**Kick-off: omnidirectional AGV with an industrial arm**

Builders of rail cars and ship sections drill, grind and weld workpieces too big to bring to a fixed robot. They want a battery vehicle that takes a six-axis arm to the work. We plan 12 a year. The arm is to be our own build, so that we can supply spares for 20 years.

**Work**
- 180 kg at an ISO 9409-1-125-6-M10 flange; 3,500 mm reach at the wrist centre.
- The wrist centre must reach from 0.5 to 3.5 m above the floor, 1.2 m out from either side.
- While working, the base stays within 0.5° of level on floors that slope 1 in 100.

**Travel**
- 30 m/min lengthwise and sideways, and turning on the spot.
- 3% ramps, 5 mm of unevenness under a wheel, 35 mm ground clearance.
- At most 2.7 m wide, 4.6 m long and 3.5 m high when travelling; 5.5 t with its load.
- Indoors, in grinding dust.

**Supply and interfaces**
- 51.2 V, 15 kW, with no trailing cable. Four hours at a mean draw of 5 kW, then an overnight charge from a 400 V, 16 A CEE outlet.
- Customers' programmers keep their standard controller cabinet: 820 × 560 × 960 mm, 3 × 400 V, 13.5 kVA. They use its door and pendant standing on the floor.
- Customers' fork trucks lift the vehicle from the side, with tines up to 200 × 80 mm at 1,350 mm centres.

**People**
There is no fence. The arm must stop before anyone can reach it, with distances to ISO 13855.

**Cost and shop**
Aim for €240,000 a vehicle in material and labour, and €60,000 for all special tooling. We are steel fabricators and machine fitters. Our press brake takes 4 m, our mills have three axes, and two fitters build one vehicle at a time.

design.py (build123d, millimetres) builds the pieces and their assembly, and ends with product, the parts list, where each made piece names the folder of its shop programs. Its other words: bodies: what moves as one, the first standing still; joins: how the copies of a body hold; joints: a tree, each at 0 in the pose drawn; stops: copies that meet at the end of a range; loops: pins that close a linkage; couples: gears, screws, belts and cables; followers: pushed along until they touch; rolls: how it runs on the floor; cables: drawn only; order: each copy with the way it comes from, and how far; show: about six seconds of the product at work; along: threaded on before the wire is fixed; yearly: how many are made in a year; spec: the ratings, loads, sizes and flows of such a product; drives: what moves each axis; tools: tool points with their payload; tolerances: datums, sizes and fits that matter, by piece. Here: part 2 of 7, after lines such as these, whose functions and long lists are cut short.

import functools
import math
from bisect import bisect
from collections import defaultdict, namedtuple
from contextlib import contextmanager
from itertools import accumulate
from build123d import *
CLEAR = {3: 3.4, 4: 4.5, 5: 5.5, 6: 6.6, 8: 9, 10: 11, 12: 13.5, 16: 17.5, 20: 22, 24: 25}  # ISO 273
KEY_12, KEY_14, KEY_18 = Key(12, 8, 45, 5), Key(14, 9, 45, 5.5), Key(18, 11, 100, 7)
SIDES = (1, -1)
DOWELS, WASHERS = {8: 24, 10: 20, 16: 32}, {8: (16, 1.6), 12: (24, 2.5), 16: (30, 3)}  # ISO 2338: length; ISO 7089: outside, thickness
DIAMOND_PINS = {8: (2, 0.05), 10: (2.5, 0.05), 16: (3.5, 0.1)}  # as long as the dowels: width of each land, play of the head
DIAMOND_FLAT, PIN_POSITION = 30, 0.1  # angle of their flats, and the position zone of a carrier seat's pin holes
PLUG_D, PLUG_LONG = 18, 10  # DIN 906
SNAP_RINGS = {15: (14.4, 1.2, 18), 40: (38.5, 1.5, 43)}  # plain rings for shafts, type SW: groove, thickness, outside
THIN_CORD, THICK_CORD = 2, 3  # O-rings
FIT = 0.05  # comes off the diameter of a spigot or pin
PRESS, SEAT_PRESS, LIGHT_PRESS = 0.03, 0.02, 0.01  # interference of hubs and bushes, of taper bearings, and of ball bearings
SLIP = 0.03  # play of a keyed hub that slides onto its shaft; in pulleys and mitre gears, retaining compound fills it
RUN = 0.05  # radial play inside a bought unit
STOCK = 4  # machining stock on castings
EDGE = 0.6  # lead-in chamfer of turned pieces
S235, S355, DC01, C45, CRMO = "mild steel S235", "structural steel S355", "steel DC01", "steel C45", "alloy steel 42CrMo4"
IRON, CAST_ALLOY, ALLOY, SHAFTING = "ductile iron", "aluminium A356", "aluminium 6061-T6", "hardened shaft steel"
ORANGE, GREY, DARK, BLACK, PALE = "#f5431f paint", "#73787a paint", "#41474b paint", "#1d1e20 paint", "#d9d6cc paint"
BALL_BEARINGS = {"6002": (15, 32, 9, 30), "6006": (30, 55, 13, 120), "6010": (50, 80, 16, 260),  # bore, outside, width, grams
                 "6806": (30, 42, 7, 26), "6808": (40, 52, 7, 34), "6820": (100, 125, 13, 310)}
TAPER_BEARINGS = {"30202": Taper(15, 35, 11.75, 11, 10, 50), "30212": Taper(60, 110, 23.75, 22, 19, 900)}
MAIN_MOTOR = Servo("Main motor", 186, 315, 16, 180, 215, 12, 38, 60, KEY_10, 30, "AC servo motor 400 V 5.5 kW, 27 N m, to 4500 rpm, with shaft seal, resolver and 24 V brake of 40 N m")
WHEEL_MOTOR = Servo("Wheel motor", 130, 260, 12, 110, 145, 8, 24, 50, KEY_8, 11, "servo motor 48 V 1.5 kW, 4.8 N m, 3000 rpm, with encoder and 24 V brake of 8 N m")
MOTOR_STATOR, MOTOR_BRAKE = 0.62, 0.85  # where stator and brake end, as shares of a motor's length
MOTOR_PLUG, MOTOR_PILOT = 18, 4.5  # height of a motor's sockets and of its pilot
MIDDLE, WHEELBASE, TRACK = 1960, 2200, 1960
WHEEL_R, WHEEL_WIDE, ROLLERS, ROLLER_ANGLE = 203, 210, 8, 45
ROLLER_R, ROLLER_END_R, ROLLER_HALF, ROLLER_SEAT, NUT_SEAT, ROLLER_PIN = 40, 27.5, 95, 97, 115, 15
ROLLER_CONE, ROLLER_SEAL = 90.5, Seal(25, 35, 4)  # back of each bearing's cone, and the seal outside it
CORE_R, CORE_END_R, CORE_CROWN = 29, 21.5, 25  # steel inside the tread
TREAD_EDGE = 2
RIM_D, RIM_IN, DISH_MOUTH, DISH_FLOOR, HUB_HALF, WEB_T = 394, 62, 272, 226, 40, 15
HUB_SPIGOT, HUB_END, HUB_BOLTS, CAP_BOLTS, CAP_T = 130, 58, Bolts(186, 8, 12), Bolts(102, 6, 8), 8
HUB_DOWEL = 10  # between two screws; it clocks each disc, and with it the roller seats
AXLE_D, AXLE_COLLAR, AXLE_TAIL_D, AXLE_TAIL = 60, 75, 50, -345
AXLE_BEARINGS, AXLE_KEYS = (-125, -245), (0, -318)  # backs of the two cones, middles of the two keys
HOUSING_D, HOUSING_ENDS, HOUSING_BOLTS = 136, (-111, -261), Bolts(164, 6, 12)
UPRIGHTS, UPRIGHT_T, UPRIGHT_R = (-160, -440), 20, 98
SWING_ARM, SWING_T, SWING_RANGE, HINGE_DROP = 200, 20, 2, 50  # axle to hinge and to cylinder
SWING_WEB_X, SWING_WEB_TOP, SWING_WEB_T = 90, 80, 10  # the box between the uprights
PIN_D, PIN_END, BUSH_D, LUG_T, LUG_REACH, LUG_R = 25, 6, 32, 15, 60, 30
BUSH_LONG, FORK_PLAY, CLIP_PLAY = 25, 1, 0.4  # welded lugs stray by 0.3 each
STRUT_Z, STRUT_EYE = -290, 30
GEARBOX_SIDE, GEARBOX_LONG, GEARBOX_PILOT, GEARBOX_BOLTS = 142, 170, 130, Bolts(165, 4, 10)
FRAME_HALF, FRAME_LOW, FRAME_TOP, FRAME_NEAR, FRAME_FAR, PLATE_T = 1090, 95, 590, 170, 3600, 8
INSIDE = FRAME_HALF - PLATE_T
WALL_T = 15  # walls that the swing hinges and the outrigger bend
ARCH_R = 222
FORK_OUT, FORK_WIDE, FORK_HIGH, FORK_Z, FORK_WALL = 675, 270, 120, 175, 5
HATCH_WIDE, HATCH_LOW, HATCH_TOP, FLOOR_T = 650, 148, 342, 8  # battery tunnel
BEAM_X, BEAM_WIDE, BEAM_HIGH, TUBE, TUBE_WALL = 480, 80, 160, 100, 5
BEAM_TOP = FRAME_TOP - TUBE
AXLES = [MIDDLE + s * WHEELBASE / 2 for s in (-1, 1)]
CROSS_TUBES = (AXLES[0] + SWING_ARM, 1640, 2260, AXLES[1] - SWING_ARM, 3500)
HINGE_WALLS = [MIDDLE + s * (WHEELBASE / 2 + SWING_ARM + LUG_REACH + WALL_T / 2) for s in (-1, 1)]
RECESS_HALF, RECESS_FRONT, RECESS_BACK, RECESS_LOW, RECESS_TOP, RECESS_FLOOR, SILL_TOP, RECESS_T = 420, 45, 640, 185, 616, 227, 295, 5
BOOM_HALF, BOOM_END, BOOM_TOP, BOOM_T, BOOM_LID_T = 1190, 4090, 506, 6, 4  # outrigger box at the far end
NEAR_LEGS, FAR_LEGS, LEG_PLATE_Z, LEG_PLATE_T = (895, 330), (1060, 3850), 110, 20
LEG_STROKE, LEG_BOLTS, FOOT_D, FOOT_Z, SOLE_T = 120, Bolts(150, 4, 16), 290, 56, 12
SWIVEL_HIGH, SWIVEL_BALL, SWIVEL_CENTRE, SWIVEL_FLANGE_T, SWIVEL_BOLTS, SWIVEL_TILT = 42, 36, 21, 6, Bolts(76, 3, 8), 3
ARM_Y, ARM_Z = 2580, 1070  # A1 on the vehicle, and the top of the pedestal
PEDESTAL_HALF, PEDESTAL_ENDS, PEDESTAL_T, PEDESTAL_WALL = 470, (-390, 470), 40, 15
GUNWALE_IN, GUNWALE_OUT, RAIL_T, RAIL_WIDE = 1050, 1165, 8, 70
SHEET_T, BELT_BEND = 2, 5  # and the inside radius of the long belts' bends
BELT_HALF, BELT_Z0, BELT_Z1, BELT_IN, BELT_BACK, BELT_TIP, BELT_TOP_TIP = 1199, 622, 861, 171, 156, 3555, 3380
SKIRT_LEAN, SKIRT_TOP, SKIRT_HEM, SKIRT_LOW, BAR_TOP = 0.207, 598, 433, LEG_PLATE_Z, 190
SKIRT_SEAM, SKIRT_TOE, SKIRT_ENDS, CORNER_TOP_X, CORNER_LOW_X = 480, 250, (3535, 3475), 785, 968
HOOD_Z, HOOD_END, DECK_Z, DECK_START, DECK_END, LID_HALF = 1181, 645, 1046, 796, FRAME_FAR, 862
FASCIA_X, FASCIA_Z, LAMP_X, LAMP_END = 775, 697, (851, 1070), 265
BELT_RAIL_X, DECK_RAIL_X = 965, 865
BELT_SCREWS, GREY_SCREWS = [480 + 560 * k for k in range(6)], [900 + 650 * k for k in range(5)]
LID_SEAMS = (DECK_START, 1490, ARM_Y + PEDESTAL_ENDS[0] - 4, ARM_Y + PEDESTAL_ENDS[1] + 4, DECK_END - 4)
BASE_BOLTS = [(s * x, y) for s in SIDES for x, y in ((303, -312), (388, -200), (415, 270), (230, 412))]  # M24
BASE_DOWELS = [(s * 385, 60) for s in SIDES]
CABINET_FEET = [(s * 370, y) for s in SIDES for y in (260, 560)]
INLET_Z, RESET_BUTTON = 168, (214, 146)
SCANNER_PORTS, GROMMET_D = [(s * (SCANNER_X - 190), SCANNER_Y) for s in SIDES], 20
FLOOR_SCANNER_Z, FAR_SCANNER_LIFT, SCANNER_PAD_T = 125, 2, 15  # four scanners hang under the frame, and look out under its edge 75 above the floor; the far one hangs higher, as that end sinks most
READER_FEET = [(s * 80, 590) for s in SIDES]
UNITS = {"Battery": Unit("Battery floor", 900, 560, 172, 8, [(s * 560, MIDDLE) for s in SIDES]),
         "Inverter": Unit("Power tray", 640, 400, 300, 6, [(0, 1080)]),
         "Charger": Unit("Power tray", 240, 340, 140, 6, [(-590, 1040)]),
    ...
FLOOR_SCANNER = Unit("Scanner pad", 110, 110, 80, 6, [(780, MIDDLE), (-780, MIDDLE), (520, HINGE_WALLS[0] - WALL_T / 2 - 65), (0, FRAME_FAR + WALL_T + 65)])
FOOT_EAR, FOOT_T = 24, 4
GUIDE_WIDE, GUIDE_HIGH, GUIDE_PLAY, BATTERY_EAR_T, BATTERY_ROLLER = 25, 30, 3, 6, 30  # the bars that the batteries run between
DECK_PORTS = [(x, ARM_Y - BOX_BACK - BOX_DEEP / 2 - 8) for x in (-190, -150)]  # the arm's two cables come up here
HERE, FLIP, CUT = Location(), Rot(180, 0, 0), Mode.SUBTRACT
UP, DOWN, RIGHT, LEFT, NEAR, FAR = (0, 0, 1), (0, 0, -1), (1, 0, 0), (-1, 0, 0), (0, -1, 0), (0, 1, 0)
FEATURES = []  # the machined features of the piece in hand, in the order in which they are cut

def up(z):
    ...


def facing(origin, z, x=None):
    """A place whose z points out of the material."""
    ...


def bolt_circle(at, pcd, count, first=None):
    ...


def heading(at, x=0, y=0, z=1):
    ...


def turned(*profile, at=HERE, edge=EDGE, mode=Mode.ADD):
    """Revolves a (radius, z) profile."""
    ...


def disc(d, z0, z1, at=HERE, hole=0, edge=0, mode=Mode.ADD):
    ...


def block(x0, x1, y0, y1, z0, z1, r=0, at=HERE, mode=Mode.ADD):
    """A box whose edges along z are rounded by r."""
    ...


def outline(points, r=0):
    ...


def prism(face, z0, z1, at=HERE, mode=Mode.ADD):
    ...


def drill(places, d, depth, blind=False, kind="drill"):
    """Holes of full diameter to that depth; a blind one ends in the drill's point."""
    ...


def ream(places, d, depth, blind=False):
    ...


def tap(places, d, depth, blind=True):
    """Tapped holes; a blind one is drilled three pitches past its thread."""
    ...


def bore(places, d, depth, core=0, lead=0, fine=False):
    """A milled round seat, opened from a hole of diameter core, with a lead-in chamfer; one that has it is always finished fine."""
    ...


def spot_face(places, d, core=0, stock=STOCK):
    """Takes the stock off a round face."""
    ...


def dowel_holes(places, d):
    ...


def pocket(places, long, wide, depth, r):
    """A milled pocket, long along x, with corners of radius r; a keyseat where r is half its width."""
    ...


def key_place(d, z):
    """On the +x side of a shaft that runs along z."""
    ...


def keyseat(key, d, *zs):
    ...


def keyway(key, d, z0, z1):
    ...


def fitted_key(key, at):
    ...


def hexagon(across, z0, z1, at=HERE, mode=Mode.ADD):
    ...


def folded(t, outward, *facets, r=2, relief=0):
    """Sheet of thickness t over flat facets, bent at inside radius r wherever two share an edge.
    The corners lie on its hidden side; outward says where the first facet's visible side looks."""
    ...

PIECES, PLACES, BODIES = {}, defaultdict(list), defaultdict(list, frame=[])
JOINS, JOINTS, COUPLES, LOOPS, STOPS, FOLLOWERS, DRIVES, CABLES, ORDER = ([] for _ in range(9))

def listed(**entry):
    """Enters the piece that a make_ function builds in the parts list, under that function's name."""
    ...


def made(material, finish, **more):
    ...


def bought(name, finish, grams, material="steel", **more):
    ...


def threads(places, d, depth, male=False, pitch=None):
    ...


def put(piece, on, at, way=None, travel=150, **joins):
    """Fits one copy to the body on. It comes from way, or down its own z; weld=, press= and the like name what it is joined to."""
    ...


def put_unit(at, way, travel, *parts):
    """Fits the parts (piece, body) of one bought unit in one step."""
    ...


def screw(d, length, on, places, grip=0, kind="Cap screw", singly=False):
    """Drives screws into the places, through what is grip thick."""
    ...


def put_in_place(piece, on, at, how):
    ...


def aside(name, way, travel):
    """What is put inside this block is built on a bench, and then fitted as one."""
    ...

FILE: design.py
@functools.cache
def make_panel_nut(d):
    with BuildPart() as part:
        hexagon(1.15 * d + 3, 0, 5)
        disc(d, 0, 5, mode=CUT)
    return part.part


def put_fitting(piece, d, at, grip=SHEET_T):
    """A button, socket or sensor with a threaded bush, and its nut behind the sheet."""
    PIECES[f"Panel nut M{d}"] = {"bought": f"back nut M{d} x 1.5", "material": "PA6", "finish": "black plastic", "threads": threads([up(5)], d, 5, pitch=1.5)}
    put(piece, "frame", at * up(grip), travel=60)
    put(f"Panel nut M{d}", "frame", at * FLIP, travel=40)


@functools.cache
def make_key(key):
    with BuildPart() as part:
        fitted_key(key, HERE)
    return part.part


def put_key(key, on, shaft_at, d, z, shaft):
    piece = f"Key {key.w}x{key.h}x{key.long}"
    PIECES[piece] = {"bought": f"parallel key DIN 6885 A {key.w} x {key.h} x {key.long}", "material": C45, "finish": "steel", "grams": round(key.w * key.h * key.long * 0.0074)}
    return put(piece, on, shaft_at * key_place(d, z), travel=key.h, press=shaft)  # its tight P9 seat is drawn at the key's size


@functools.cache
def make_bearing_ring(number, inner):
    """A sealed ball bearing's ring, standing on z = 0; the balls' track is a rib of the inner ring."""
    d, outside, wide, _ = BALL_BEARINGS[number]
    gap = 0 if inner else RUN
    land, track = d / 2 + (outside - d) * 0.18 + gap, d / 2 + (outside - d) * 0.36 + gap
    seat = (d - LIGHT_PRESS) / 2 if inner else outside / 2  # ISO 492: the bore lies under its size
    with BuildPart() as part:
        turned((seat, 0), (land, 0), (land, wide / 4 - gap), (track, wide / 4 - gap), (track, 0.75 * wide + gap),
               (land, 0.75 * wide + gap), (land, wide), (seat, wide), edge=0)
        chamfer([e for e in part.edges().filter_by(GeomType.CIRCLE) if abs(e.radius - seat) < 1e-6], 0.4)
    return part.part


def bearing_seat(number, deeper=0):
    """Diameter and depth of the bore that a ball bearing is pressed into."""
    _, outside, wide, _ = BALL_BEARINGS[number]
    return outside - LIGHT_PRESS, wide + deeper


def put_bearing(number, at, way, outer_on, inner_on, housing=None, shaft=None, travel=60):
    d, outside, wide, grams = BALL_BEARINGS[number]
    parts = (f"Bearing {number} outer ring", outer_on), (f"Bearing {number} inner ring", inner_on)
    for piece, _ in parts:
        PIECES[piece] = {"bought": f"ball bearing {number}-2RS, {d} x {outside} x {wide}", "material": "bearing steel 100Cr6", "finish": "ground steel", "grams": grams / 2}
    rings = put_unit(at, way, travel, *parts)
    JOINS.extend([ring, seat, "press"] for ring, seat in zip(rings, (housing, shaft)) if seat)
    return rings


@functools.cache
def make_taper_ring(number, inner):
    """A taper roller bearing's cup, with its back on z = 0, or its cone with the rollers."""
    b = TAPER_BEARINGS[number]
    race = lambda z: b.bore / 2 + 0.3 * (b.outside - b.bore) + z * math.tan(math.radians(14))
    with BuildPart() as part:
        if inner:
            rib = b.bore / 2 + 0.22 * (b.outside - b.bore)
            turned((b.bore / 2, b.wide - b.cone), (race(b.wide - b.cone) - RUN, b.wide - b.cone), (race(b.cup) - RUN, b.cup),
                   (rib, b.cup), (rib, b.wide), (b.bore / 2, b.wide))
        else:
            turned((race(0), 0), (b.outside / 2, 0), (b.outside / 2, b.cup), (race(b.cup), b.cup))
    return part.part


def put_taper_bearing(number, at, cup_on, cone_on, housing, travel=40):
    b = TAPER_BEARINGS[number]
    parts = (f"Bearing {number} cup", cup_on), (f"Bearing {number} cone", cone_on)
    for (piece, _), share in zip(parts, (0.34, 0.66)):
        PIECES[piece] = {"bought": f"greased tapered roller bearing {b.bore} x {b.outside} x {b.wide}", "material": "bearing steel 100Cr6", "finish": "ground steel", "grams": round(b.grams * share)}
    cup, cone = put_unit(at, heading(at), travel, *parts)
    JOINS.append([cup, housing, "press"])
    return cone


@functools.cache
def make_shaft_seal(seal):
    """Its back lies on z = 0, and its lip looks toward -z."""
    r, outside, wide = seal.shaft / 2, seal.outside / 2, seal.wide
    t = (outside - r) / 4
    with BuildPart() as part:
        turned((r + t, 0), (outside, 0), (outside, -wide), (outside - t, -wide), (outside - t, -wide / 4), (r + 2 * t, -wide / 4), (r + t, -0.8 * wide), (r, -0.75 * wide), (r, -0.6 * wide), edge=0)
    return part.part


def put_seal(seal, on, at, seat, way=None, travel=20):
    piece = "Shaft seal {}x{}x{}".format(*seal)
    PIECES[piece] = {"bought": "rotary shaft seal {} x {} x {}, FKM".format(*seal), "material": "rubber FKM", "finish": "black rubber"}
    return put(piece, on, at, way, travel, press=seat)


def ring_groove(d, cord, z, at=HERE):
    """For an O-ring on a spigot of diameter d, which it squeezes by a fifth."""
    span = (z - 0.65 * cord, z + 0.65 * cord)
    FEATURES.append(dict(kind="groove", d=d - 1.6 * cord, span=span))
    disc(d + 1, *span, at, hole=d - 1.6 * cord, mode=CUT)


@functools.cache
def make_o_ring(d, cord):
    with BuildPart() as part:
        Torus(d / 2 - 0.3 * cord, cord / 2)
    return part.part


def put_o_ring(d, cord, on, at):
    piece = f"O-ring {d}x{cord}"
    PIECES[piece] = {"bought": f"O-ring {d - 2 * cord} x {cord}, NBR 70", "material": "rubber NBR", "finish": "black rubber"}
    return put_in_place(piece, on, at, "opened")


@functools.cache
def make_oil_plug():  # its taper is left off
    with BuildPart() as part:
        disc(PLUG_D, -PLUG_LONG, 0, edge=EDGE)
        hexagon(8, -5, 0, mode=CUT)
    return part.part


def put_oil_plugs(on, at, ports):
    PIECES["Oil plug"] = {"bought": "taper screw plug DIN 906 M18 x 1.5, with magnet and thread sealant", "material": "steel", "finish": ORANGE, "grams": 16,
                          "threads": threads([HERE], PLUG_D, PLUG_LONG, male=True)}
    for port in ports:
        put("Oil plug", on, at * port * up(-1), travel=20)


@functools.cache
def make_dowel(d):
    with BuildPart() as part:
        disc(d, 0, DOWELS[d], edge=d / 10)
    return part.part


def put_dowels(d, on, places, seat):
    """Half of each is pressed into the seat."""
    PIECES[f"Dowel {d}x{DOWELS[d]}"] = {"bought": f"ISO2338 {d}x{DOWELS[d]}"}
    for at in places:
        put(f"Dowel {d}x{DOWELS[d]}", on, at * up(-DOWELS[d] / 2), travel=20, press=seat)


@functools.cache
def make_diamond_pin(d):
    """Its shank lies under z = 0. Its head bears on two lands, toward +y and -y, and is free along x"""
    (land, play), half, shank = DIAMOND_PINS[d], DOWELS[d] / 2, (d + LIGHT_PRESS) / 2
    head = (d - play) / 2
    corner = math.sqrt(head ** 2 - (land / 2) ** 2)
    flats = [Rot(0, 0, turn) * Pos(land / 2, s * corner, 0) * Rot(0, 0, s * DIAMOND_FLAT) for turn in (0, 180) for s in SIDES]
    with BuildPart() as part:
        turned((0, -half), (shank, -half), (shank, 0), (head, 0), (head, half), (0, half), edge=d / 10)
        block(0, head, -d, d, 0, half, at=flats, mode=CUT)
    return part.part


def put_diamond_pins(d, on, places, seat):
    """The shank of each is pressed into the seat, with its lands square to the line from the pilot or round dowel."""
    piece, (_, play) = f"Diamond pin {d}x{DOWELS[d]}", DIAMOND_PINS[d]
    PIECES[piece] = {"bought": f"diamond locating pin {d} x {DOWELS[d]}, hardened, shank m6, head {d - play:g}", "material": "steel", "finish": "ground steel",
                     "grams": round(d * d * DOWELS[d] * 0.005)}
    for at in places:
        put(piece, on, at, travel=20, press=seat)


def snap_groove(d, z):
    """For a snap ring that stands on z."""
    groove, t, _ = SNAP_RINGS[d]
    span = (z - FIT, z + t + FIT)
    FEATURES.append(dict(kind="groove", d=groove, span=span))
    disc(d + 1, *span, hole=groove, mode=CUT)


@functools.cache
def make_snap_ring(d):
    groove, t, outside = SNAP_RINGS[d]
    with BuildPart() as part:
        disc(outside, 0, t, hole=groove)
        block(-outside, 0, -1, 1, 0, t, mode=CUT)
    return part.part


def put_snap_ring(d, on, at, shaft):
    PIECES[f"Snap ring {d}"] = {"bought": f"snap ring (circlip without lugs) SW {d}", "material": "spring steel", "finish": "blackened steel", "flexible": True}
    put(f"Snap ring {d}", on, at, travel=40, snap=shaft)


@functools.cache
def make_spacer_ring(d, outside, long):
    with BuildPart() as part:
        disc(outside, 0, long, hole=d + FIT)
    return part.part


def put_spacer_ring(sizes, on, at):
    piece = "Spacer ring {:g}x{:g}x{:g}".format(*sizes)
    PIECES[piece] = {"bought": "ground spacer ring {:g} x {:g} x {:g}".format(*sizes), "material": "steel", "finish": "ground steel"}
    put(piece, on, at, travel=50)


@functools.cache
def make_washer(d):
    outside, t = WASHERS[d]
    with BuildPart() as part:
        disc(outside, 0, t, hole=d + 1)
    return part.part


def screw_on_washers(d, length, on, places, grip):
    """Hardened washers, 300 HV, spread the heads' load on aluminium and ceramic."""
    PIECES[f"Washer M{d}"] = {"bought": f"ISO7089 M{d}", "finish": "blackened steel"}
    for at in places:
        put(f"Washer M{d}", on, at * up(grip), travel=20)
    screw(d, length, on, places, grip + WASHERS[d][1], singly=True)


def motor_section(m, side):
    """The square of a motor's body, with its corners cut back for the screws."""
    a, b = side / 2, min(m.pcd / math.sqrt(8) - 1.1 * m.screw, side / 2 - 12)
    quarter = [(a, b - 6), (a - 6, b), (b, b), (b, a - 6), (b - 6, a)]
    return outline([(x * c - y * s, x * s + y * c) for c, s in ((1, 0), (0, 1), (-1, 0), (0, -1)) for x, y in quarter])


def motor_socket(m, signal=False):
    """The mouth of a motor's power and brake socket, or of its resolver or encoder socket."""
    return Pos(14 if signal else -14, m.side / 2 + MOTOR_PLUG, 30 - m.long * (0.91 if signal else 0.735))


def angled_socket(at, d):
    disc(d, -30 - d / 2, 0, at, edge=1)
    block(2 - d / 2, d / 2 - 2, -MOTOR_PLUG - 10, 0, -28 - d / 2, d / 2 - 32, at=at)


@functools.cache
def make_motor_stator(m):
    """Flange on z = 0, body toward -z."""
    back = -m.long * MOTOR_STATOR
    with BuildPart() as part:
        block(-m.side / 2, m.side / 2, -m.side / 2, m.side / 2, -m.flange, 0, r=14)
        disc(m.pilot - FIT, -2, MOTOR_PILOT, edge=EDGE)
        prism(motor_section(m, m.side - 6), back, -m.flange)
        if m is MAIN_MOTOR:
            ring_groove(m.pilot, THIN_CORD, MOTOR_PILOT / 2)
        disc(m.shaft + 2 * RUN, back, MOTOR_PILOT, mode=CUT)
        disc(m.side / 2 + 1, back + 15, -25, mode=CUT)
        drill(bolt_circle(HERE, m.pcd, 4), CLEAR[m.screw], m.flange)
    return part.part


@functools.cache
def make_motor_rotor(m):
    with BuildPart() as part:
        disc(m.shaft, -m.long + 15, m.reach, edge=EDGE)
        disc(m.side / 2, -m.long * MOTOR_STATOR + 15 + RUN, -25 - RUN)  # magnets
        disc(m.side / 2, -m.long * 0.75, -m.long * 0.72)  # brake disc
        fitted_key(m.key, key_place(m.shaft, m.reach - 4 - m.key.long / 2))
    return part.part


@functools.cache
def make_motor_brake(m):
    with BuildPart() as part:
        prism(motor_section(m, m.side), -m.long * MOTOR_BRAKE, -m.long * MOTOR_STATOR)
        angled_socket(motor_socket(m), 28)
        disc(m.shaft + 2, -m.long, 0, mode=CUT)
        disc(m.side / 2 + 2, -m.long * 0.75 - 0.3, -m.long * 0.72 + 0.3, mode=CUT)
    return part.part


@functools.cache
def make_motor_encoder(m):
    with BuildPart() as part:
        prism(motor_section(m, m.side - 16), -m.long + 8, -m.long * MOTOR_BRAKE)
        disc(m.side * 0.6, -m.long, -m.long + 10, edge=3)
        angled_socket(motor_socket(m, True), 20)
        disc(m.shaft + 1, -m.long + 13, 0, mode=CUT)
    return part.part


def put_bare_motor(m, at, on, rotor_on):
    """Gives its stator and rotor."""
    shares = {"stator": 0.58, "rotor": 0.24, "brake": 0.14, "encoder": 0.04}
    for part, share in shares.items():
        PIECES[f"{m.name} {part}"] = {"bought": m.sold_as, "material": "steel", "finish": "steel" if part == "rotor" else BLACK, "grams": round(m.kg * share * 1000)}
    motor = put_unit(at, heading(at, z=-1), 120, *[(f"{m.name} {part}", rotor_on if part == "rotor" else on) for part in shares])[:2]
    if m is MAIN_MOTOR:
        put_o_ring(m.pilot, THIN_CORD, on, at * up(MOTOR_PILOT / 2))
    return motor


def screw_motor(m, at, on):
    screw(m.screw, 35 if m.screw == 12 else 25, on, bolt_circle(at * FLIP, m.pcd, 4), m.flange, singly=True)


def put_motor(m, at, on, rotor_on):
    """Its keyed shaft slides into the hub that it drives, so that four screws free it."""
    with aside(f"motor of {rotor_on}", heading(at, z=-1), 120):
        motor = put_bare_motor(m, at, on, rotor_on)
    screw_motor(m, at, on)
    return motor


# ======== Vehicle: Mecanum wheels ========
def roller_places(hand):
    return [at * Rot(hand * ROLLER_ANGLE, 0, 0) for at in bolt_circle(HERE, 2 * (WHEEL_R - ROLLER_R), ROLLERS, 0)]


@functools.cache
def wheel_disc_form():
    face, web = WHEEL_WIDE / 2, HUB_HALF + WEB_T + STOCK
    with BuildPart() as part:
        turned((HUB_SPIGOT / 2 - STOCK + 1, HUB_HALF - STOCK), (118, HUB_HALF - STOCK), (132, RIM_IN), (RIM_D / 2 - 1.5, RIM_IN), (RIM_D / 2, face - 6),
               (RIM_D / 2 - 3, face + STOCK), (DISH_MOUTH / 2 + 2, face + STOCK), (DISH_FLOOR / 2, web), (HUB_SPIGOT / 2 - STOCK, web), edge=0)
    return part.part


def wheel_disc(hand):
    """A dished side plate with an angled seat for each roller, and a notch outside for each nut."""
    web = up(HUB_HALF + WEB_T)
    add(wheel_disc_form())
    spot_face(up(HUB_HALF) * FLIP, 250, core=120)
    spot_face(up(WHEEL_WIDE / 2), RIM_D + 4, core=DISH_MOUTH - 10)
    spot_face(web, DISH_FLOOR - 2, core=120)
    bore(up(HUB_HALF) * FLIP, HUB_SPIGOT, WEB_T + STOCK + 1, core=HUB_SPIGOT - 2 * STOCK, lead=0.5)
    drill(pattern(web, HUB_BOLTS), CLEAR[HUB_BOLTS.d], WEB_T)
    ream(web * Pos(HUB_BOLTS.pcd / 2, 0, 0), HUB_DOWEL, WEB_T)
    pocket([at * Pos(20, 0, ROLLER_SEAT - 52) * FLIP for at in roller_places(hand)], 116, 76, 52, 38)
    pocket([at * Pos(16, 0, NUT_SEAT + 50) for at in roller_places(hand)], 62, 30, 50, 15)
    ream([at * up(NUT_SEAT) for at in roller_places(hand)], ROLLER_PIN, NUT_SEAT - ROLLER_SEAT)


@made(IRON, PALE)
def make_right_hand_wheel_disc():
    with BuildPart() as part:
        wheel_disc(1)
    return part.part


@made(IRON, PALE)
def make_left_hand_wheel_disc():
    with BuildPart() as part:
        wheel_disc(-1)
    return part.part


@made(C45, "#a9a397 paint")
def make_wheel_hub():
    spigot = (HUB_SPIGOT - FIT) / 2
    with BuildPart() as part:
        turned((AXLE_D / 2, -HUB_END), (spigot, -HUB_END), (spigot, -HUB_HALF), (108, -HUB_HALF), (108, HUB_HALF), (spigot, HUB_HALF), (spigot, HUB_END), (AXLE_D / 2, HUB_END), edge=1)
        for side in (HERE, FLIP):
            tap(pattern(side * up(HUB_HALF), HUB_BOLTS), HUB_BOLTS.d, 24)
            dowel_holes(side * Pos(HUB_BOLTS.pcd / 2, 0, HUB_HALF), HUB_DOWEL)
        tap(pattern(up(HUB_END), CAP_BOLTS), CAP_BOLTS.d, 16)
        keyway(KEY_18, AXLE_D, -HUB_END, HUB_END)
    return part.part


@made(S355, "#a9a397 paint")
def make_hub_cap():
    with BuildPart() as part:
        disc(HUB_SPIGOT, 0, CAP_T, hole=CLEAR[16])
        disc(CLEAR[CAP_BOLTS.d], 0, CAP_T, pattern(HERE, CAP_BOLTS), mode=CUT)
    return part.part


CORE_CROWN_LINE = [(CORE_END_R, -ROLLER_HALF), (CORE_END_R, 15 - ROLLER_HALF), (CORE_R, -CORE_CROWN), (CORE_R, CORE_CROWN), (CORE_END_R, ROLLER_HALF - 15), (CORE_END_R, ROLLER_HALF)]


@made(C45, "steel")
def make_roller_core():
    b = TAPER_BEARINGS["30202"]
    seat, back = (b.outside - SEAT_PRESS) / 2, ROLLER_CONE - b.wide
    with BuildPart() as part:
        turned(*CORE_CROWN_LINE, (seat + 0.5, ROLLER_HALF), (seat, ROLLER_HALF - 0.5), (seat, back), (15, back),
               (15, -back), (seat, -back), (seat, 0.5 - ROLLER_HALF), (seat + 0.5, -ROLLER_HALF), edge=0)
    return part.part


@made("TPU", "#3a3330 rubber")
def make_roller_tread():
    """95 Shore A. Its crown keeps the wheel round, and its rounded ends ease the hand-over to the next roller."""
    with BuildPart() as part:
        with BuildSketch(Plane.XZ) as half:
            with BuildLine():
                Polyline((ROLLER_END_R, -ROLLER_HALF), *CORE_CROWN_LINE, (ROLLER_END_R, ROLLER_HALF))
                ThreePointArc((ROLLER_END_R, ROLLER_HALF), (ROLLER_R, 0), (ROLLER_END_R, -ROLLER_HALF))
            make_face()
            fillet(half.edges().filter_by(GeomType.CIRCLE).vertices(), TREAD_EDGE)
        revolve(axis=Axis.Z)
    return part.part


@made(C45, "steel")
def make_roller_collar():
    """The seal runs on it and keeps it in the roller; its chamfer leads the roller in between the discs"""
    inside, outside = (ROLLER_PIN + 2 * FIT) / 2, ROLLER_SEAL.shaft / 2
    with BuildPart() as part:
        turned((inside, ROLLER_CONE), (outside, ROLLER_CONE), (outside, ROLLER_SEAT - FIT), (inside, ROLLER_SEAT - FIT))
    return part.part


ROLLER_SPACER_D, ROLLER_SPACER_BORE, ROLLER_SPACER_END = 22, 16, ROLLER_CONE - TAPER_BEARINGS["30202"].cone


@made(S355, "steel")
def make_roller_spacer():
    """It takes the nuts' clamping force past the bearings, and is faced to leave them 0.05 of end play"""
    inside, outside, end = ROLLER_SPACER_BORE / 2, ROLLER_SPACER_D / 2, ROLLER_SPACER_END
    with BuildPart() as part:
        turned((inside, -end), (outside, -end), (outside, end), (inside, end))
    return part.part


ROLLER_PIN_END, ROLLER_PIN_BODY = NUT_SEAT + 17, NUT_SEAT - 5


@made(CRMO, "zinc steel", threads=threads([up(ROLLER_PIN_END), FLIP * up(ROLLER_PIN_END)], 14, 19, male=True))
def make_roller_pin():
    r, end, body_end = (ROLLER_PIN - FIT) / 2, ROLLER_PIN_END, ROLLER_PIN_BODY
    with BuildPart() as part:
        turned((0, -end), (7, -end), (7, -body_end), (r, 1 - body_end), (r, body_end - 1), (7, body_end), (7, end), (0, end), edge=1.2)
    return part.part


@listed(bought="ISO7040 M14")
def make_roller_nut():
    with BuildPart() as part:
        hexagon(21, 0, 12.8)
        disc(19, 12.8, 17)
        disc(14, 0, 17, mode=CUT)
    return part.part


# ======== Vehicle: drive modules ========
AXLE_NUT_Z, AXLE_JOURNAL, AXLE_HUB_SEAT = AXLE_BEARINGS[1] - 18, AXLE_D + SEAT_PRESS, AXLE_D - 0.03


@made(CRMO, "steel", threads=threads([FLIP * up(16 - AXLE_NUT_Z)], AXLE_D, 20, male=True, pitch=2))
def make_axle():
    r, end = AXLE_D / 2, HUB_END - 1
    with BuildPart() as part:
        turned((0, AXLE_TAIL), (AXLE_TAIL_D / 2, AXLE_TAIL), (AXLE_TAIL_D / 2, AXLE_NUT_Z - 16), (r, AXLE_NUT_Z - 16), (r, AXLE_NUT_Z + 10),
               (AXLE_JOURNAL / 2, AXLE_NUT_Z + 12), (AXLE_JOURNAL / 2, AXLE_BEARINGS[0]), (AXLE_COLLAR / 2, AXLE_BEARINGS[0]),
               (AXLE_COLLAR / 2, -HUB_END), (AXLE_HUB_SEAT / 2, -HUB_END), (AXLE_HUB_SEAT / 2, end), (0, end), edge=1.2)
        keyseat(KEY_18, AXLE_D, AXLE_KEYS[0])
        keyseat(KEY_14, AXLE_TAIL_D, AXLE_KEYS[1])
        tap(up(end), 16, 32)
    return part.part


@made(C45, DARK)
def make_bearing_housing():
    b, (outer, inner), face = TAPER_BEARINGS["30212"], HOUSING_ENDS, UPRIGHTS[0] + UPRIGHT_T / 2
    seat, r, backs = (b.outside - SEAT_PRESS) / 2, (HOUSING_D - FIT) / 2, (AXLE_BEARINGS[0] - b.wide, AXLE_BEARINGS[1] + b.wide)
    with BuildPart() as part:
        turned((seat, inner), (r - 2, inner), (r - 2, face - 24), (r, face - 22), (r, face), (95, face), (95, face + 18), (r, face + 18), (r, outer), (seat, outer),
               (seat, backs[0]), (seat - 6, backs[0]), (seat - 6, backs[1]), (seat, backs[1]), edge=1)
        drill(pattern(up(face + 18), HOUSING_BOLTS), CLEAR[HOUSING_BOLTS.d], 18)
    return part.part


@made(C45, "steel")
def make_seal_sleeve():
    with BuildPart() as part:
        turned((AXLE_D / 2 + FIT, AXLE_NUT_Z), (AXLE_COLLAR / 2, AXLE_NUT_Z), (AXLE_COLLAR / 2, AXLE_BEARINGS[1]), (AXLE_D / 2 + FIT, AXLE_BEARINGS[1]))
    return part.part


@bought("rotary shaft seal 75 x 110 x 12, type A, nbr", "black rubber", 95, "rubber")
def make_axle_seal():
    with BuildPart() as part:
        turned((40, 0), (55, 0), (55, -12), (52, -12), (52, -3), (42, -3), (40, -10), (AXLE_COLLAR / 2, -9), (AXLE_COLLAR / 2, -8), edge=0)
    return part.part


@bought("slotted bearing nut KMK 12, M60 x 2, with locking insert", "steel", 220, threads=threads([up(14)], AXLE_D, 14, pitch=2))
def make_axle_nut():
    with BuildPart() as part:
        disc(80, 0, 14, hole=AXLE_D)
        block(-3, 1, -3.5, 3.5, 0, 14, at=bolt_circle(HERE, 80, 4), mode=CUT)
    return part.part


GEARBOX_FACE = UPRIGHTS[1] - UPRIGHT_T / 2
GEARBOX_REACH, GEARBOX_SHAFT = 88, 40
GEARBOX = "planetary gearbox 142 mm, 100:1, 460 N m rated, 1380 N m stop"

@bought("jaw coupling with rubber spider of 64 Shore D, 120 mm, 825 N m rated, 1650 N m peak, bores 50 and 40 with keyways", "#b0201c paint", 6400)
def make_axle_coupling():  # its two hubs, which part at the spider, are drawn as one
    low, high = GEARBOX_FACE + GEARBOX_REACH + 2, AXLE_TAIL - 2
    driven, driving = (AXLE_TAIL_D - PRESS) / 2, (GEARBOX_SHAFT - PRESS) / 2
    with BuildPart() as part:
        turned((driving, low - 56), (49, low - 56), (49, low - 20), (60, low - 20), (60, low), (56, low), (56, high), (60, high), (60, high + 20),
               (49, high + 20), (49, high + 56), (driven, high + 56), (driven, low), (driving, low))
        keyway(KEY_14, AXLE_TAIL_D, high, high + 56)
        keyway(KEY_12, GEARBOX_SHAFT, low - 56, low)
    return part.part


GEARBOX_MOTOR_HOLES = bolt_circle(up(-GEARBOX_LONG) * FLIP, WHEEL_MOTOR.pcd, 4)


@bought(GEARBOX, "aluminium", 13500, threads=threads(GEARBOX_MOTOR_HOLES, WHEEL_MOTOR.screw, 18))
def make_gearbox_case():
    half = GEARBOX_SIDE / 2
    with BuildPart() as part:
        block(-half, half, -half, half, -15, 0, r=10)
        disc(GEARBOX_PILOT - FIT, -2, 10, edge=1)
        disc(GEARBOX_SIDE - 4, -GEARBOX_LONG + 30, -15)
        block(-65, 65, -65, 65, -GEARBOX_LONG, -GEARBOX_LONG + 30, r=26)
        disc(GEARBOX_SHAFT + 2 * RUN, -GEARBOX_LONG, 10, mode=CUT)
        disc(WHEEL_MOTOR.pilot, -GEARBOX_LONG, -GEARBOX_LONG + 5, mode=CUT)
        disc(100 + 2 * RUN, -100 - RUN, -40 + RUN, mode=CUT)
        disc(60 + 2 * RUN, -135 - RUN, -120 + RUN, mode=CUT)
        drill(pattern(HERE, GEARBOX_BOLTS), CLEAR[GEARBOX_BOLTS.d], 15)
        drill(GEARBOX_MOTOR_HOLES, WHEEL_MOTOR.screw, 18)
    return part.part


@bought(GEARBOX, "steel", 4200)
def make_gearbox_output():
    with BuildPart() as part:
        disc(GEARBOX_SHAFT, -50, GEARBOX_REACH, edge=EDGE)
        disc(100, -100, -40)  # planet carrier
        fitted_key(KEY_12, key_place(GEARBOX_SHAFT, GEARBOX_REACH - 28))
    return part.part


@bought(GEARBOX, "steel", 600)
def make_gearbox_input():
    m = WHEEL_MOTOR
    with BuildPart() as part:
        disc(GEARBOX_SHAFT, -GEARBOX_LONG + 8, -100.5)
        disc(60, -135, -120)
        disc(m.shaft + SLIP, -GEARBOX_LONG, -GEARBOX_LONG + m.reach + 1, mode=CUT)
        keyway(m.key, m.shaft, -GEARBOX_LONG, -GEARBOX_LONG + m.reach + 1)
    return part.part


def plate(face, t):
    """Flat stock that lies evenly about z = 0."""
    prism(face, -t / 2, t / 2)


def window(x0, x1, y0, y1, r=0):
    block(x0, x1, y0, y1, -100, 100, r=r, mode=CUT)


def round_window(d, *centres):
    disc(d, -100, 100, [Pos(x, y, 0) for x, y in centres], mode=CUT)


@made(S355, DARK)
def make_swing_plate():
    near, far = UPRIGHTS[0] + UPRIGHT_T / 2 + 10, UPRIGHTS[1] - UPRIGHT_T / 2 - 10
    with BuildPart() as part:
        plate(outline([(-150, far), (115, far), (SWING_ARM + 45, STRUT_Z - 55), (SWING_ARM + 45, STRUT_Z + 55), (115, near), (-150, near)], 10), SWING_T)
    return part.part


SWING_BOX = UPRIGHTS[0] - UPRIGHTS[1] - UPRIGHT_T


@made(S355, DARK)
def make_swing_web():
    """Two webs and a top close the swing arm into a box, which keeps axle and gearbox in line under the overhung wheel."""
    with BuildPart() as part:
        block(-SWING_BOX / 2, SWING_BOX / 2, -UPRIGHT_R, SWING_WEB_TOP, -SWING_WEB_T / 2, SWING_WEB_T / 2)
    return part.part


@made(S355, DARK)
def make_swing_top():
    half = SWING_WEB_X + SWING_WEB_T / 2
    with BuildPart() as part:
        block(-half, half, -SWING_BOX / 2, SWING_BOX / 2, -SWING_WEB_T / 2, SWING_WEB_T / 2)
        round_window(90, (0, 0))  # over the axle's nut and the coupling
    return part.part


def upright(seat, bolts):
    """Stands on the swing plate, and reaches back to the hinge."""
    top = up(UPRIGHT_T / 2)
    plate(outline([(-SWING_ARM - 38, -UPRIGHT_R), (UPRIGHT_R + 4, -UPRIGHT_R), (UPRIGHT_R + 4, UPRIGHT_R + 4), (-UPRIGHT_R - 4, UPRIGHT_R + 4), (-SWING_ARM - 38, -20)], 12), UPRIGHT_T)
    bore(top, seat, UPRIGHT_T, core=seat - 4, lead=1)
    bore(top * Pos(-SWING_ARM, -HINGE_DROP, 0), BUSH_D - 2 * PRESS, UPRIGHT_T, core=BUSH_D - 4, lead=0.5)
    tap(pattern(top, bolts), bolts.d, UPRIGHT_T, blind=False)


@made(S355, DARK)
def make_bearing_upright():
    with BuildPart() as part:
        upright(HOUSING_D, HOUSING_BOLTS)
        bore(FLIP * up(UPRIGHT_T / 2), HOUSING_D, 2, core=HOUSING_D, lead=1)
    return part.part


@made(S355, DARK)
def make_gearbox_upright():
    with BuildPart() as part:
        upright(GEARBOX_PILOT, GEARBOX_BOLTS)
    return part.part


@made(S355, DARK)
def make_lug():
    with BuildPart() as part:
        with BuildSketch():
            Circle(LUG_R)
            Rectangle(LUG_REACH, 2 * LUG_R, align=(Align.MAX, Align.CENTER))
        extrude(amount=LUG_T / 2, both=True)
        bore(up(LUG_T / 2), PIN_D - 2, LUG_T, core=PIN_D - 5, lead=1.8)
        bore(FLIP * up(LUG_T / 2), PIN_D - 2, 2, core=PIN_D - 2, lead=1.8)
        ream(up(LUG_T / 2), PIN_D, LUG_T)
    return part.part


@bought("sintered bronze bush 25 x 32 x 25", "bronze", 52, "sintered bronze")
def make_hinge_bush():
    with BuildPart() as part:
        disc(BUSH_D, 0, BUSH_LONG, hole=PIN_D, edge=EDGE)
    return part.part


HINGE_GRIP = UPRIGHTS[0] - UPRIGHTS[1] + BUSH_LONG + FORK_PLAY + 2 * LUG_T
STRUT_GRIP = STRUT_EYE + FORK_PLAY + 2 * LUG_T


def grooved_pin(grip):
    """It holds what lies between z = 0 and -grip by two DIN 471 circlips."""
    r = (PIN_D - FIT) / 2
    turned((0, -grip - PIN_END), (r, -grip - PIN_END), (r, PIN_END), (0, PIN_END))
    for span in ((-grip - CLIP_PLAY - 1.3, -grip - CLIP_PLAY), (CLIP_PLAY, CLIP_PLAY + 1.3)):
        FEATURES.append(dict(kind="groove", d=23.9, span=span))
        disc(PIN_D + 1, *span, hole=23.9, mode=CUT)


@made(CRMO, "steel")
def make_hinge_pin():
    with BuildPart() as part:
        grooved_pin(HINGE_GRIP)
    return part.part


@made(CRMO, "steel")
def make_strut_pin():
    with BuildPart() as part:
        grooved_pin(STRUT_GRIP)
    return part.part


@bought("external circlip DIN 471 25 x 1.2", "blackened steel", 2, "spring steel", flexible=True)
def make_circlip():
    with BuildPart() as part:
        disc(30, 0, 1.2)
        block(11, 17, -5, 5, 0, 1.2)
        disc(23.9, 0, 1.2, mode=CUT)
        block(0, 20, -1, 1, 0, 1.2, mode=CUT)
    return part.part


STRUT = "hydraulic cylinder 50/30 x 32, eye ends for 25 mm pins, 160 bar, with built-in stroke sensor, 24 V"
STRUT_LONG = BEAM_TOP - WHEEL_R + UPRIGHT_R - 2 * LUG_REACH
STRUT_SOCKET = Pos(150, 0, -42) * FLIP


@bought(STRUT, GREY, 2700)
def make_strut_barrel():
    with BuildPart() as part:
        disc(50, -STRUT_EYE / 2, STRUT_EYE / 2)
        block(0, 40, -20, 20, -STRUT_EYE / 2, STRUT_EYE / 2)
        disc(60, 36, 200, ALONG, edge=2)
        disc(22, 0, 42, Pos(62, 0, 0) * FLIP)  # port
        disc(14, -20, 0, STRUT_SOCKET)
        disc(50 + 2 * RUN, 70, 132, ALONG, mode=CUT)
        disc(30 + 2 * RUN, 70, 200, ALONG, mode=CUT)
        drill(up(STRUT_EYE / 2), PIN_D, STRUT_EYE)
    return part.part


@bought(STRUT, "chrome", 1500)
def make_strut_rod():
    with BuildPart() as part:
        disc(50, 86, 116, ALONG)
        disc(30, 100, STRUT_LONG - 36, ALONG)
        block(STRUT_LONG - 40, STRUT_LONG, -20, 20, -STRUT_EYE / 2 - 0.1, STRUT_EYE / 2 + 0.1)
        disc(50, -STRUT_EYE / 2 - 0.1, STRUT_EYE / 2 + 0.1, Pos(STRUT_LONG, 0, 0))
        drill(Pos(STRUT_LONG, 0, STRUT_EYE), PIN_D, 2 * STRUT_EYE)
    return part.part


# ======== Vehicle: support legs ========
LEG = "hydraulic cylinder 63/45 x 120, front flange, with load-holding valve and ports for a stroke and a pressure sensor, 160 bar"
LEG_ROD_END = FOOT_Z + SOLE_T + SWIVEL_HIGH - LEG_PLATE_Z - LEG_PLATE_T
LEG_TOP, LEG_TAPPING = up(250), facing((25, 58, 212), RIGHT)  # ports of the sensors; the second lies between piston and load-holding valve
STROKE_SOCKET, PRESSURE_SOCKET, STROKE_PROBE = facing((0, 28, 26), FAR), up(55), LEG_STROKE + 45


@bought(LEG, GREY, 8200, threads=threads([LEG_TOP], 18, 20) + threads([LEG_TAPPING], 14, 14, pitch=1.5))
def make_leg_barrel():
    with BuildPart() as part:
        block(-72, 72, -72, 72, 0, 22, r=14)
        disc(80 - FIT, -12, 250, edge=1)
        block(-25, 25, 30, 80, 185, 240, r=3)  # valve block
        disc(63 + 2 * RUN, 60, 100 + LEG_STROKE, mode=CUT)
        disc(45 + 2 * RUN, -12, 100, mode=CUT)
        drill(pattern(up(22), LEG_BOLTS), CLEAR[LEG_BOLTS.d], 22)
        drill(LEG_TOP, 18, 31)
        drill(LEG_TAPPING, 14, 14)
    return part.part


@bought(LEG, "chrome", 3900, threads=threads([up(LEG_ROD_END) * FLIP], 16, 32))
def make_leg_rod():
    with BuildPart() as part:
        disc(45, LEG_ROD_END, 200, edge=1)
        disc(63, 60 + LEG_STROKE, 100 + LEG_STROKE)
        drill(up(LEG_ROD_END) * FLIP, 16, 32)
        drill(LEG_TOP, 13, STROKE_PROBE + 5)
    return part.part


@bought("magnetostrictive stroke sensor, rod type, 120 mm, M18 x 1.5, 350 bar, 24 V 2 W", "steel", 350, threads=threads([HERE], 18, 18, male=True))
def make_stroke_sensor():
    with BuildPart() as part:
        hexagon(41, 0, 10)
        disc(36, 10, 42, edge=2)
        disc(14, -14, 0, STROKE_SOCKET)
        disc(18, -18, 0)
        disc(10, -STROKE_PROBE, 0, edge=1)
    return part.part


@bought("two-channel pressure sensor, 250 bar, M14 x 1.5, 24 V 1 W", "steel", 90, threads=threads([HERE], 14, 12, male=True, pitch=1.5))
def make_pressure_sensor():
    with BuildPart() as part:
        hexagon(22, 0, 10)
        disc(20, 10, PRESSURE_SOCKET.position.Z, edge=1)
        disc(14, -12, 1, edge=EDGE)
    return part.part


@made(S355, "zinc steel")
def make_foot():
    with BuildPart() as part:
        disc(FOOT_D, -SOLE_T, 0)
        tap(pattern(HERE, SWIVEL_BOLTS), SWIVEL_BOLTS.d, SOLE_T, blind=False)
    return part.part


SWIVEL = "ball-jointed thrust pad with flange, M16 stud and rubber centring ring, 80 kN"


@bought(SWIVEL, "blackened steel", 520)
def make_swivel_socket():
    """It lets the foot lie flat on the floor, so that the leg's rod is not bent"""
    with BuildPart() as part:
        turned((0, 0), (47, 0), (47, SWIVEL_FLANGE_T), (28, SWIVEL_FLANGE_T), (24, SWIVEL_CENTRE + 8), (0, SWIVEL_CENTRE + 8))
        disc(46, SWIVEL_CENTRE + 7, SWIVEL_HIGH - 9, hole=34)  # the rubber ring that holds a hanging foot level, drawn pressed down
        with Locations(up(SWIVEL_CENTRE)):
            Sphere(SWIVEL_BALL / 2 + RUN, mode=CUT)
        drill(pattern(up(SWIVEL_FLANGE_T), SWIVEL_BOLTS), CLEAR[SWIVEL_BOLTS.d], SWIVEL_FLANGE_T)
    return part.part


@bought(SWIVEL, "steel", 300, threads=threads([up(SWIVEL_HIGH + 26)], 16, 26, male=True))
def make_swivel_ball():
    with BuildPart() as part:
        with Locations(up(SWIVEL_CENTRE)):
            Sphere(SWIVEL_BALL / 2)
        disc(26, SWIVEL_CENTRE, SWIVEL_HIGH - 6)
        hexagon(36, SWIVEL_HIGH - 7, SWIVEL_HIGH)
        disc(16, SWIVEL_HIGH, SWIVEL_HIGH + 26)
    return part.part


# ======== Vehicle: frame ========
def lengthwise(x):
    """For a plate drawn in (y, z)."""
    return facing((x, 0, 0), RIGHT, FAR)


def crosswise(y, side=1):
    """For a plate drawn in (x, z); on the left side it is turned round."""
    return facing((0, y, 0), (0, -side, 0), (side, 0, 0))


def level(z, side=1):
    """For a plate drawn in (x, y); on the left side it is turned over."""
    return facing((0, 0, z), (0, 0, side), (side, 0, 0))


def box_tube(wide, high, wall, long):
    FEATURES.append(dict(kind="section", section=dict(type="box", w=wide, h=high, wall=wall, r=2 * wall), span=(-long / 2, long / 2)))
    block(-wide / 2, wide / 2, -high / 2, high / 2, -long / 2, long / 2, r=2 * wall)
    block(wall - wide / 2, wide / 2 - wall, wall - high / 2, high / 2 - wall, -long / 2, long / 2, r=wall, mode=CUT)


def tap_through(centres, d, t):
    tap([Pos(x, y, t / 2) for x, y in centres], d, t, blind=False)


@made(S355, DARK)
def make_side_plate():
    wide, high = FORK_WIDE / 2 - FORK_WALL, FORK_HIGH / 2 - FORK_WALL
    with BuildPart() as part:
        block(FRAME_NEAR, FRAME_FAR, FRAME_LOW, FRAME_TOP, -PLATE_T / 2, PLATE_T / 2)
        for y in AXLES:
            round_window(2 * ARCH_R, (y, WHEEL_R))
            window(y - ARCH_R, y + ARCH_R, 0, WHEEL_R)
        for s in SIDES:
            window(MIDDLE + s * FORK_OUT - wide, MIDDLE + s * FORK_OUT + wide, FORK_Z - high, FORK_Z + high, FORK_WALL)
        window(MIDDLE - HATCH_WIDE / 2, MIDDLE + HATCH_WIDE / 2, HATCH_LOW, HATCH_TOP, 6)
    return part.part


@made(S355, DARK)
def make_beam():
    with BuildPart() as part:
        box_tube(BEAM_WIDE, BEAM_HIGH, TUBE_WALL, FRAME_FAR - FRAME_NEAR)
    return part.part


@made(S355, DARK)
def make_cross_tube():
    with BuildPart() as part:
        box_tube(TUBE, TUBE, TUBE_WALL, 2 * INSIDE)
        drill(facing((0, -TUBE / 2, 0), NEAR), 8, TUBE_WALL)  # vent
    return part.part


@made(S355, DARK)
def make_fork_tube():
    with BuildPart() as part:
        box_tube(FORK_WIDE, FORK_HIGH, FORK_WALL, 2 * INSIDE)
    return part.part


@made(S355, DARK)
def make_battery_floor():
    half = FORK_OUT - FORK_WIDE / 2
    with BuildPart() as part:
        block(-INSIDE, INSIDE, MIDDLE - half, MIDDLE + half, -FLOOR_T / 2, FLOOR_T / 2)
        for x in (-700, 0, 700):
            for s in SIDES:
                window(x - 290, x + 290, MIDDLE + s * 430 - 70, MIDDLE + s * 430 + 70, 30)
    return part.part


GUIDE_Y = (UNITS["Battery"].long + GUIDE_WIDE) / 2 + GUIDE_PLAY
GUIDE_END = UNITS["Battery"].places[0][0] + UNITS["Battery"].wide / 2 - BATTERY_EAR_T


@made(S235, DARK)
def make_battery_guide():
    """Its ends are the stops that the batteries' ears are screwed to"""
    FEATURES.append(dict(kind="section", section=dict(type="rect", w=GUIDE_WIDE, h=GUIDE_HIGH, r=0), span=(-GUIDE_END, GUIDE_END)))
    with BuildPart() as part:
        block(-GUIDE_WIDE / 2, GUIDE_WIDE / 2, -GUIDE_HIGH / 2, GUIDE_HIGH / 2, -GUIDE_END, GUIDE_END)
        tap([side * up(GUIDE_END) for side in (HERE, FLIP)], 10, 24)
    return part.part


@made(S235, DARK)
def make_scanner_pad():
    u = FLOOR_SCANNER
    with BuildPart() as part:
        block(-u.wide / 2 - 10, u.wide / 2 + 10, -u.long / 2 - FOOT_EAR, u.long / 2 + FOOT_EAR, -SCANNER_PAD_T, 0)
        tap([Pos(x, y, 0) for x, y in feet(u)], u.screw, SCANNER_PAD_T, blind=False)
    return part.part


@made(S355, DARK)
def make_hinge_wall():
    with BuildPart() as part:
        block(RECESS_HALF, INSIDE, LEG_PLATE_Z, FRAME_TOP, -WALL_T / 2, WALL_T / 2)
        window(BEAM_X - BEAM_WIDE / 2 - 1, BEAM_X + BEAM_WIDE / 2 + 1, BEAM_TOP - BEAM_HIGH - 2, BEAM_TOP, 2 * TUBE_WALL - 1)
        window(620, 980, 300, 500, 40)
    return part.part


@made(S355, DARK)
def make_end_plate():
    with BuildPart() as part:
        plate(outline([(RECESS_HALF, LEG_PLATE_Z), (FRAME_HALF, LEG_PLATE_Z), (FRAME_HALF, 220), (1145, 440), (1145, FRAME_TOP), (RECESS_HALF, FRAME_TOP)]), PLATE_T)
        window(580, 980, 300, 540, 40)
    return part.part


def leg_seat(x, y):
    top = Pos(x, y, LEG_PLATE_T / 2)
    round_window(81, (x, y))
    tap(pattern(top, LEG_BOLTS), LEG_BOLTS.d, LEG_PLATE_T, blind=False)


BAR_SCREWS = [(x, 200) for x in (470, 690)]


@made(S355, DARK)
def make_near_leg_plate():
    back = HINGE_WALLS[0] - WALL_T / 2
    with BuildPart() as part:
        plate(outline([(RECESS_HALF, FRAME_NEAR), (INSIDE, FRAME_NEAR), (INSIDE, back), (760, back), (720, 240), (RECESS_HALF, 240)]), LEG_PLATE_T)
        leg_seat(*NEAR_LEGS)
        tap_through(BAR_SCREWS, 8, LEG_PLATE_T)
    return part.part


BOOM_WEB_X = 930


@made(S355, DARK)
def make_far_leg_plate():
    with BuildPart() as part:
        edge, front, back = BOOM_HALF - BOOM_T, FRAME_FAR + WALL_T, BOOM_END - BOOM_T
        plate(outline([(BOOM_WEB_X, front), (edge, front), (edge, back - 10), (edge - 10, back), (BOOM_WEB_X, back)]), LEG_PLATE_T)
        leg_seat(*FAR_LEGS)
    return part.part


@made(S355, DARK)
def make_outrigger_web():
    with BuildPart() as part:
        block(FRAME_FAR + WALL_T, BOOM_END - BOOM_T, LEG_PLATE_Z, BOOM_TOP - RAIL_T, -PLATE_T / 2, PLATE_T / 2)
        window(FRAME_FAR + 100, BOOM_END - 100, 230, 430, 40)
    return part.part


BOOM_LID_SCREWS = (FRAME_FAR + 50, BOOM_END - 50)


@made(S235, DARK)
def make_outrigger_rail():
    with BuildPart() as part:
        block(-RAIL_WIDE / 2, RAIL_WIDE / 2, FRAME_FAR + WALL_T, BOOM_END - BOOM_T, -RAIL_T / 2, RAIL_T / 2)
        tap_through([(0, y) for y in BOOM_LID_SCREWS], 6, RAIL_T)
    return part.part


BOOM_RAILS = (-BOOM_WEB_X + 25, 0, BOOM_WEB_X - 25)


@made(S355, DARK)
def make_outrigger_front():
    with BuildPart() as part:
        block(-BOOM_HALF, BOOM_HALF, FRAME_LOW, BOOM_TOP, -WALL_T / 2, WALL_T / 2)
        window(-340, 340, 210, 420, 40)
    return part.part


BOOM_SENSORS = [facing((s * BOOM_HALF, 3890, 242), (s, 0, 0)) for s in SIDES]


@made(S235, DARK)
def make_outrigger_shell():
    x, y = BOOM_HALF - BOOM_T, BOOM_END - BOOM_T
    ends = [[(s * x, y, FRAME_LOW), (s * x, y, BOOM_TOP), (s * x, FRAME_FAR + WALL_T, BOOM_TOP), (s * x, FRAME_FAR + WALL_T, FRAME_LOW)] for s in SIDES]
    with BuildPart() as part:
        folded(BOOM_T, FAR, [(x, y, FRAME_LOW), (x, y, BOOM_TOP), (-x, y, BOOM_TOP), (-x, y, FRAME_LOW)], *ends, r=8)
        disc(18.2, -10, 1, BOOM_SENSORS, mode=CUT)
    return part.part


@made(DC01, GREY)
def make_outrigger_lid():
    with BuildPart() as part:
        block(-BOOM_HALF, BOOM_HALF, FRAME_FAR + 3, BOOM_END, -BOOM_LID_T / 2, BOOM_LID_T / 2, r=12)
        round_window(CLEAR[6], *[(x, y) for x in BOOM_RAILS for y in BOOM_LID_SCREWS])
        round_window(GROMMET_D, *SCANNER_PORTS)
        tap_through(feet_on("Outrigger lid"), 4, BOOM_LID_T)
    return part.part


@made(S235, "#555b5f paint")
def make_recess_wall():
    with BuildPart() as part:
        block(RECESS_FRONT + RECESS_T, RECESS_BACK, RECESS_LOW + 10, RECESS_TOP, -RECESS_T / 2, RECESS_T / 2)
    return part.part


@made(S235, "#555b5f paint")
def make_recess_sill():
    with BuildPart() as part:
        block(-RECESS_HALF, RECESS_HALF, RECESS_LOW, SILL_TOP, -RECESS_T / 2, RECESS_T / 2)
        round_window(100, (0, INLET_Z))
    return part.part


@made(S235, DARK)
def make_recess_floor():
    with BuildPart() as part:
        block(RECESS_T - RECESS_HALF, RECESS_HALF - RECESS_T, RECESS_FRONT + RECESS_T, RECESS_BACK, -RECESS_T / 2, RECESS_T / 2)
        window(-240, 330, 62, 520, 30)
        round_window(CLEAR[12], *CABINET_FEET)
        tap_through(READER_FEET, 4, RECESS_T)
    return part.part


PEDESTAL_UNDER = ARM_Z - PEDESTAL_T
PEDESTAL_SIDE_X, PEDESTAL_PORT, PEDESTAL_STOCK = 320, 440, 5
PEDESTAL_WALLS = [y + (TUBE + PEDESTAL_WALL) / 2 for y in CROSS_TUBES[2:4]]


@made(S355, DARK)
def make_pedestal_wall():
    """It straddles both beams and laps a cross tube's side, so that the arm's moment goes into their webs"""
    low, half = BEAM_TOP - BEAM_HIGH + 20, BEAM_X + BEAM_WIDE / 2 + 20
    right = [(BEAM_X - 150, BEAM_TOP), (BEAM_X - 80, low), (half, low), (half, FRAME_TOP + 30), (PEDESTAL_HALF - 20, PEDESTAL_UNDER)]
    with BuildPart() as part:
        plate(outline([*right, *[(-x, z) for x, z in right[::-1]]]), PEDESTAL_WALL)
        window(-220, 220, FRAME_TOP + 70, PEDESTAL_UNDER - 90, 60)
        for s in SIDES:
            window(s * BEAM_X - BEAM_WIDE / 2 - 0.5, s * BEAM_X + BEAM_WIDE / 2 + 0.5, 0, BEAM_TOP, 2 * TUBE_WALL - 1)
    return part.part


@made(S355, DARK)
def make_pedestal_side():
    with BuildPart() as part:
        block(PEDESTAL_WALLS[0] + PEDESTAL_WALL / 2, PEDESTAL_WALLS[1] - PEDESTAL_WALL / 2, FRAME_TOP + 10, PEDESTAL_UNDER, -PEDESTAL_WALL / 2, PEDESTAL_WALL / 2)
        round_window(240, (sum(PEDESTAL_WALLS) / 2, (FRAME_TOP + PEDESTAL_UNDER) / 2))
    return part.part


@made(S355, DARK)
def make_pedestal_rib():
    y = PEDESTAL_WALLS[1] + PEDESTAL_WALL / 2
    with BuildPart() as part:
        plate(outline([(y, FRAME_TOP), (y + 30, FRAME_TOP), (y + 110, PEDESTAL_UNDER - 30), (y + 110, PEDESTAL_UNDER), (y, PEDESTAL_UNDER)]), PEDESTAL_WALL)
    return part.part


@made(S355, GREY)
def make_pedestal_top():
    with BuildPart() as part:
        block(-PEDESTAL_HALF, PEDESTAL_HALF, *PEDESTAL_ENDS, -PEDESTAL_T, PEDESTAL_STOCK, r=30)
        round_window(PEDESTAL_PORT, (0, 0))
        window(DECK_PORTS[0][0] - 28, DECK_PORTS[1][0] + 24, PEDESTAL_ENDS[0] - 30, DECK_PORTS[0][1] - ARM_Y + 22, 12)
        spot_face(HERE, 1310, core=PEDESTAL_PORT - 10, stock=PEDESTAL_STOCK)
        tap([Pos(x, y, 0) for x, y in BASE_BOLTS], 24, PEDESTAL_T, blind=False)
        ream([Pos(x, y, 0) for x, y in BASE_DOWELS], 16, PEDESTAL_T)
    return part.part


@listed(bought="ISO2338 16x40")
def make_base_dowel():
    with BuildPart() as part:
        disc(16, 0, 40, edge=1)
    return part.part


LAMP_SCREWS = [(900, 55), (1130, 215)]
GUNWALE_T = SKIRT_TOP + SHEET_T - 4 - FRAME_TOP
GUNWALE_Z = FRAME_TOP + GUNWALE_T


@made(S235, DARK)
def make_gunwale():
    with BuildPart() as part:
        plate(outline([(840, 35), (GUNWALE_OUT, 35), (GUNWALE_OUT, SKIRT_ENDS[1]), (FRAME_HALF, FRAME_FAR), (GUNWALE_IN, FRAME_FAR), (GUNWALE_IN, FRAME_NEAR + 20), (840, FRAME_NEAR + 20)]), GUNWALE_T)
        tap_through(LAMP_SCREWS, 5, GUNWALE_T)
    return part.part


@made(S235, BLACK)
def make_shadow_rail():
    """Lies in the groove between belt and skirt, and carries the belt's lower edge."""
    with BuildPart() as part:
        box_tube(24, BELT_Z0 - SHEET_T - GUNWALE_Z, 2, SKIRT_ENDS[1] - LAMP_END - 2)
    return part.part


FORMER_T = 5


@made(S235, DARK)
def make_former():
    ledge, top = BELT_Z1 - RAIL_T, DECK_Z - RAIL_T
    with BuildPart() as part:
        plate(outline([(850, FRAME_TOP), (GUNWALE_IN - 10, FRAME_TOP), (BELT_RAIL_X + 30, ledge), (BELT_RAIL_X - 45, ledge), (DECK_RAIL_X + 30, top), (DECK_RAIL_X - 30, top)]), FORMER_T)
        round_window(90, (935, 700))
    return part.part


@made(S235, DARK)
def make_belt_rail():
    with BuildPart() as part:
        block(-RAIL_WIDE / 2, RAIL_WIDE / 2, 250, HINGE_WALLS[1] + 10, -RAIL_T / 2, RAIL_T / 2)
        tap_through([(0, y) for y in BELT_SCREWS], 6, RAIL_T)
    return part.part


LID_SCREW_X, GREY_SCREW_X = DECK_RAIL_X - 20, DECK_RAIL_X + 20


def lid_screws(k):
    """Along the edge of the k-th lid."""
    return LID_SEAMS[k] + 45, LID_SEAMS[k + 1] - 45


@made(S235, DARK)
def make_deck_rail():
    with BuildPart() as part:
        block(DECK_RAIL_X - RAIL_WIDE / 2, DECK_RAIL_X + RAIL_WIDE / 2, HINGE_WALLS[0] - 10, DECK_END, -RAIL_T / 2, RAIL_T / 2)
        tap_through([(GREY_SCREW_X, y) for y in GREY_SCREWS] + [(LID_SCREW_X, y) for k in range(4) for y in lid_screws(k)], 6, RAIL_T)
    return part.part


@made(S235, DARK)
def make_deck_bearer():
    with BuildPart() as part:
        box_tube(40, 30, 2, 2 * DECK_RAIL_X - RAIL_WIDE)
    return part.part
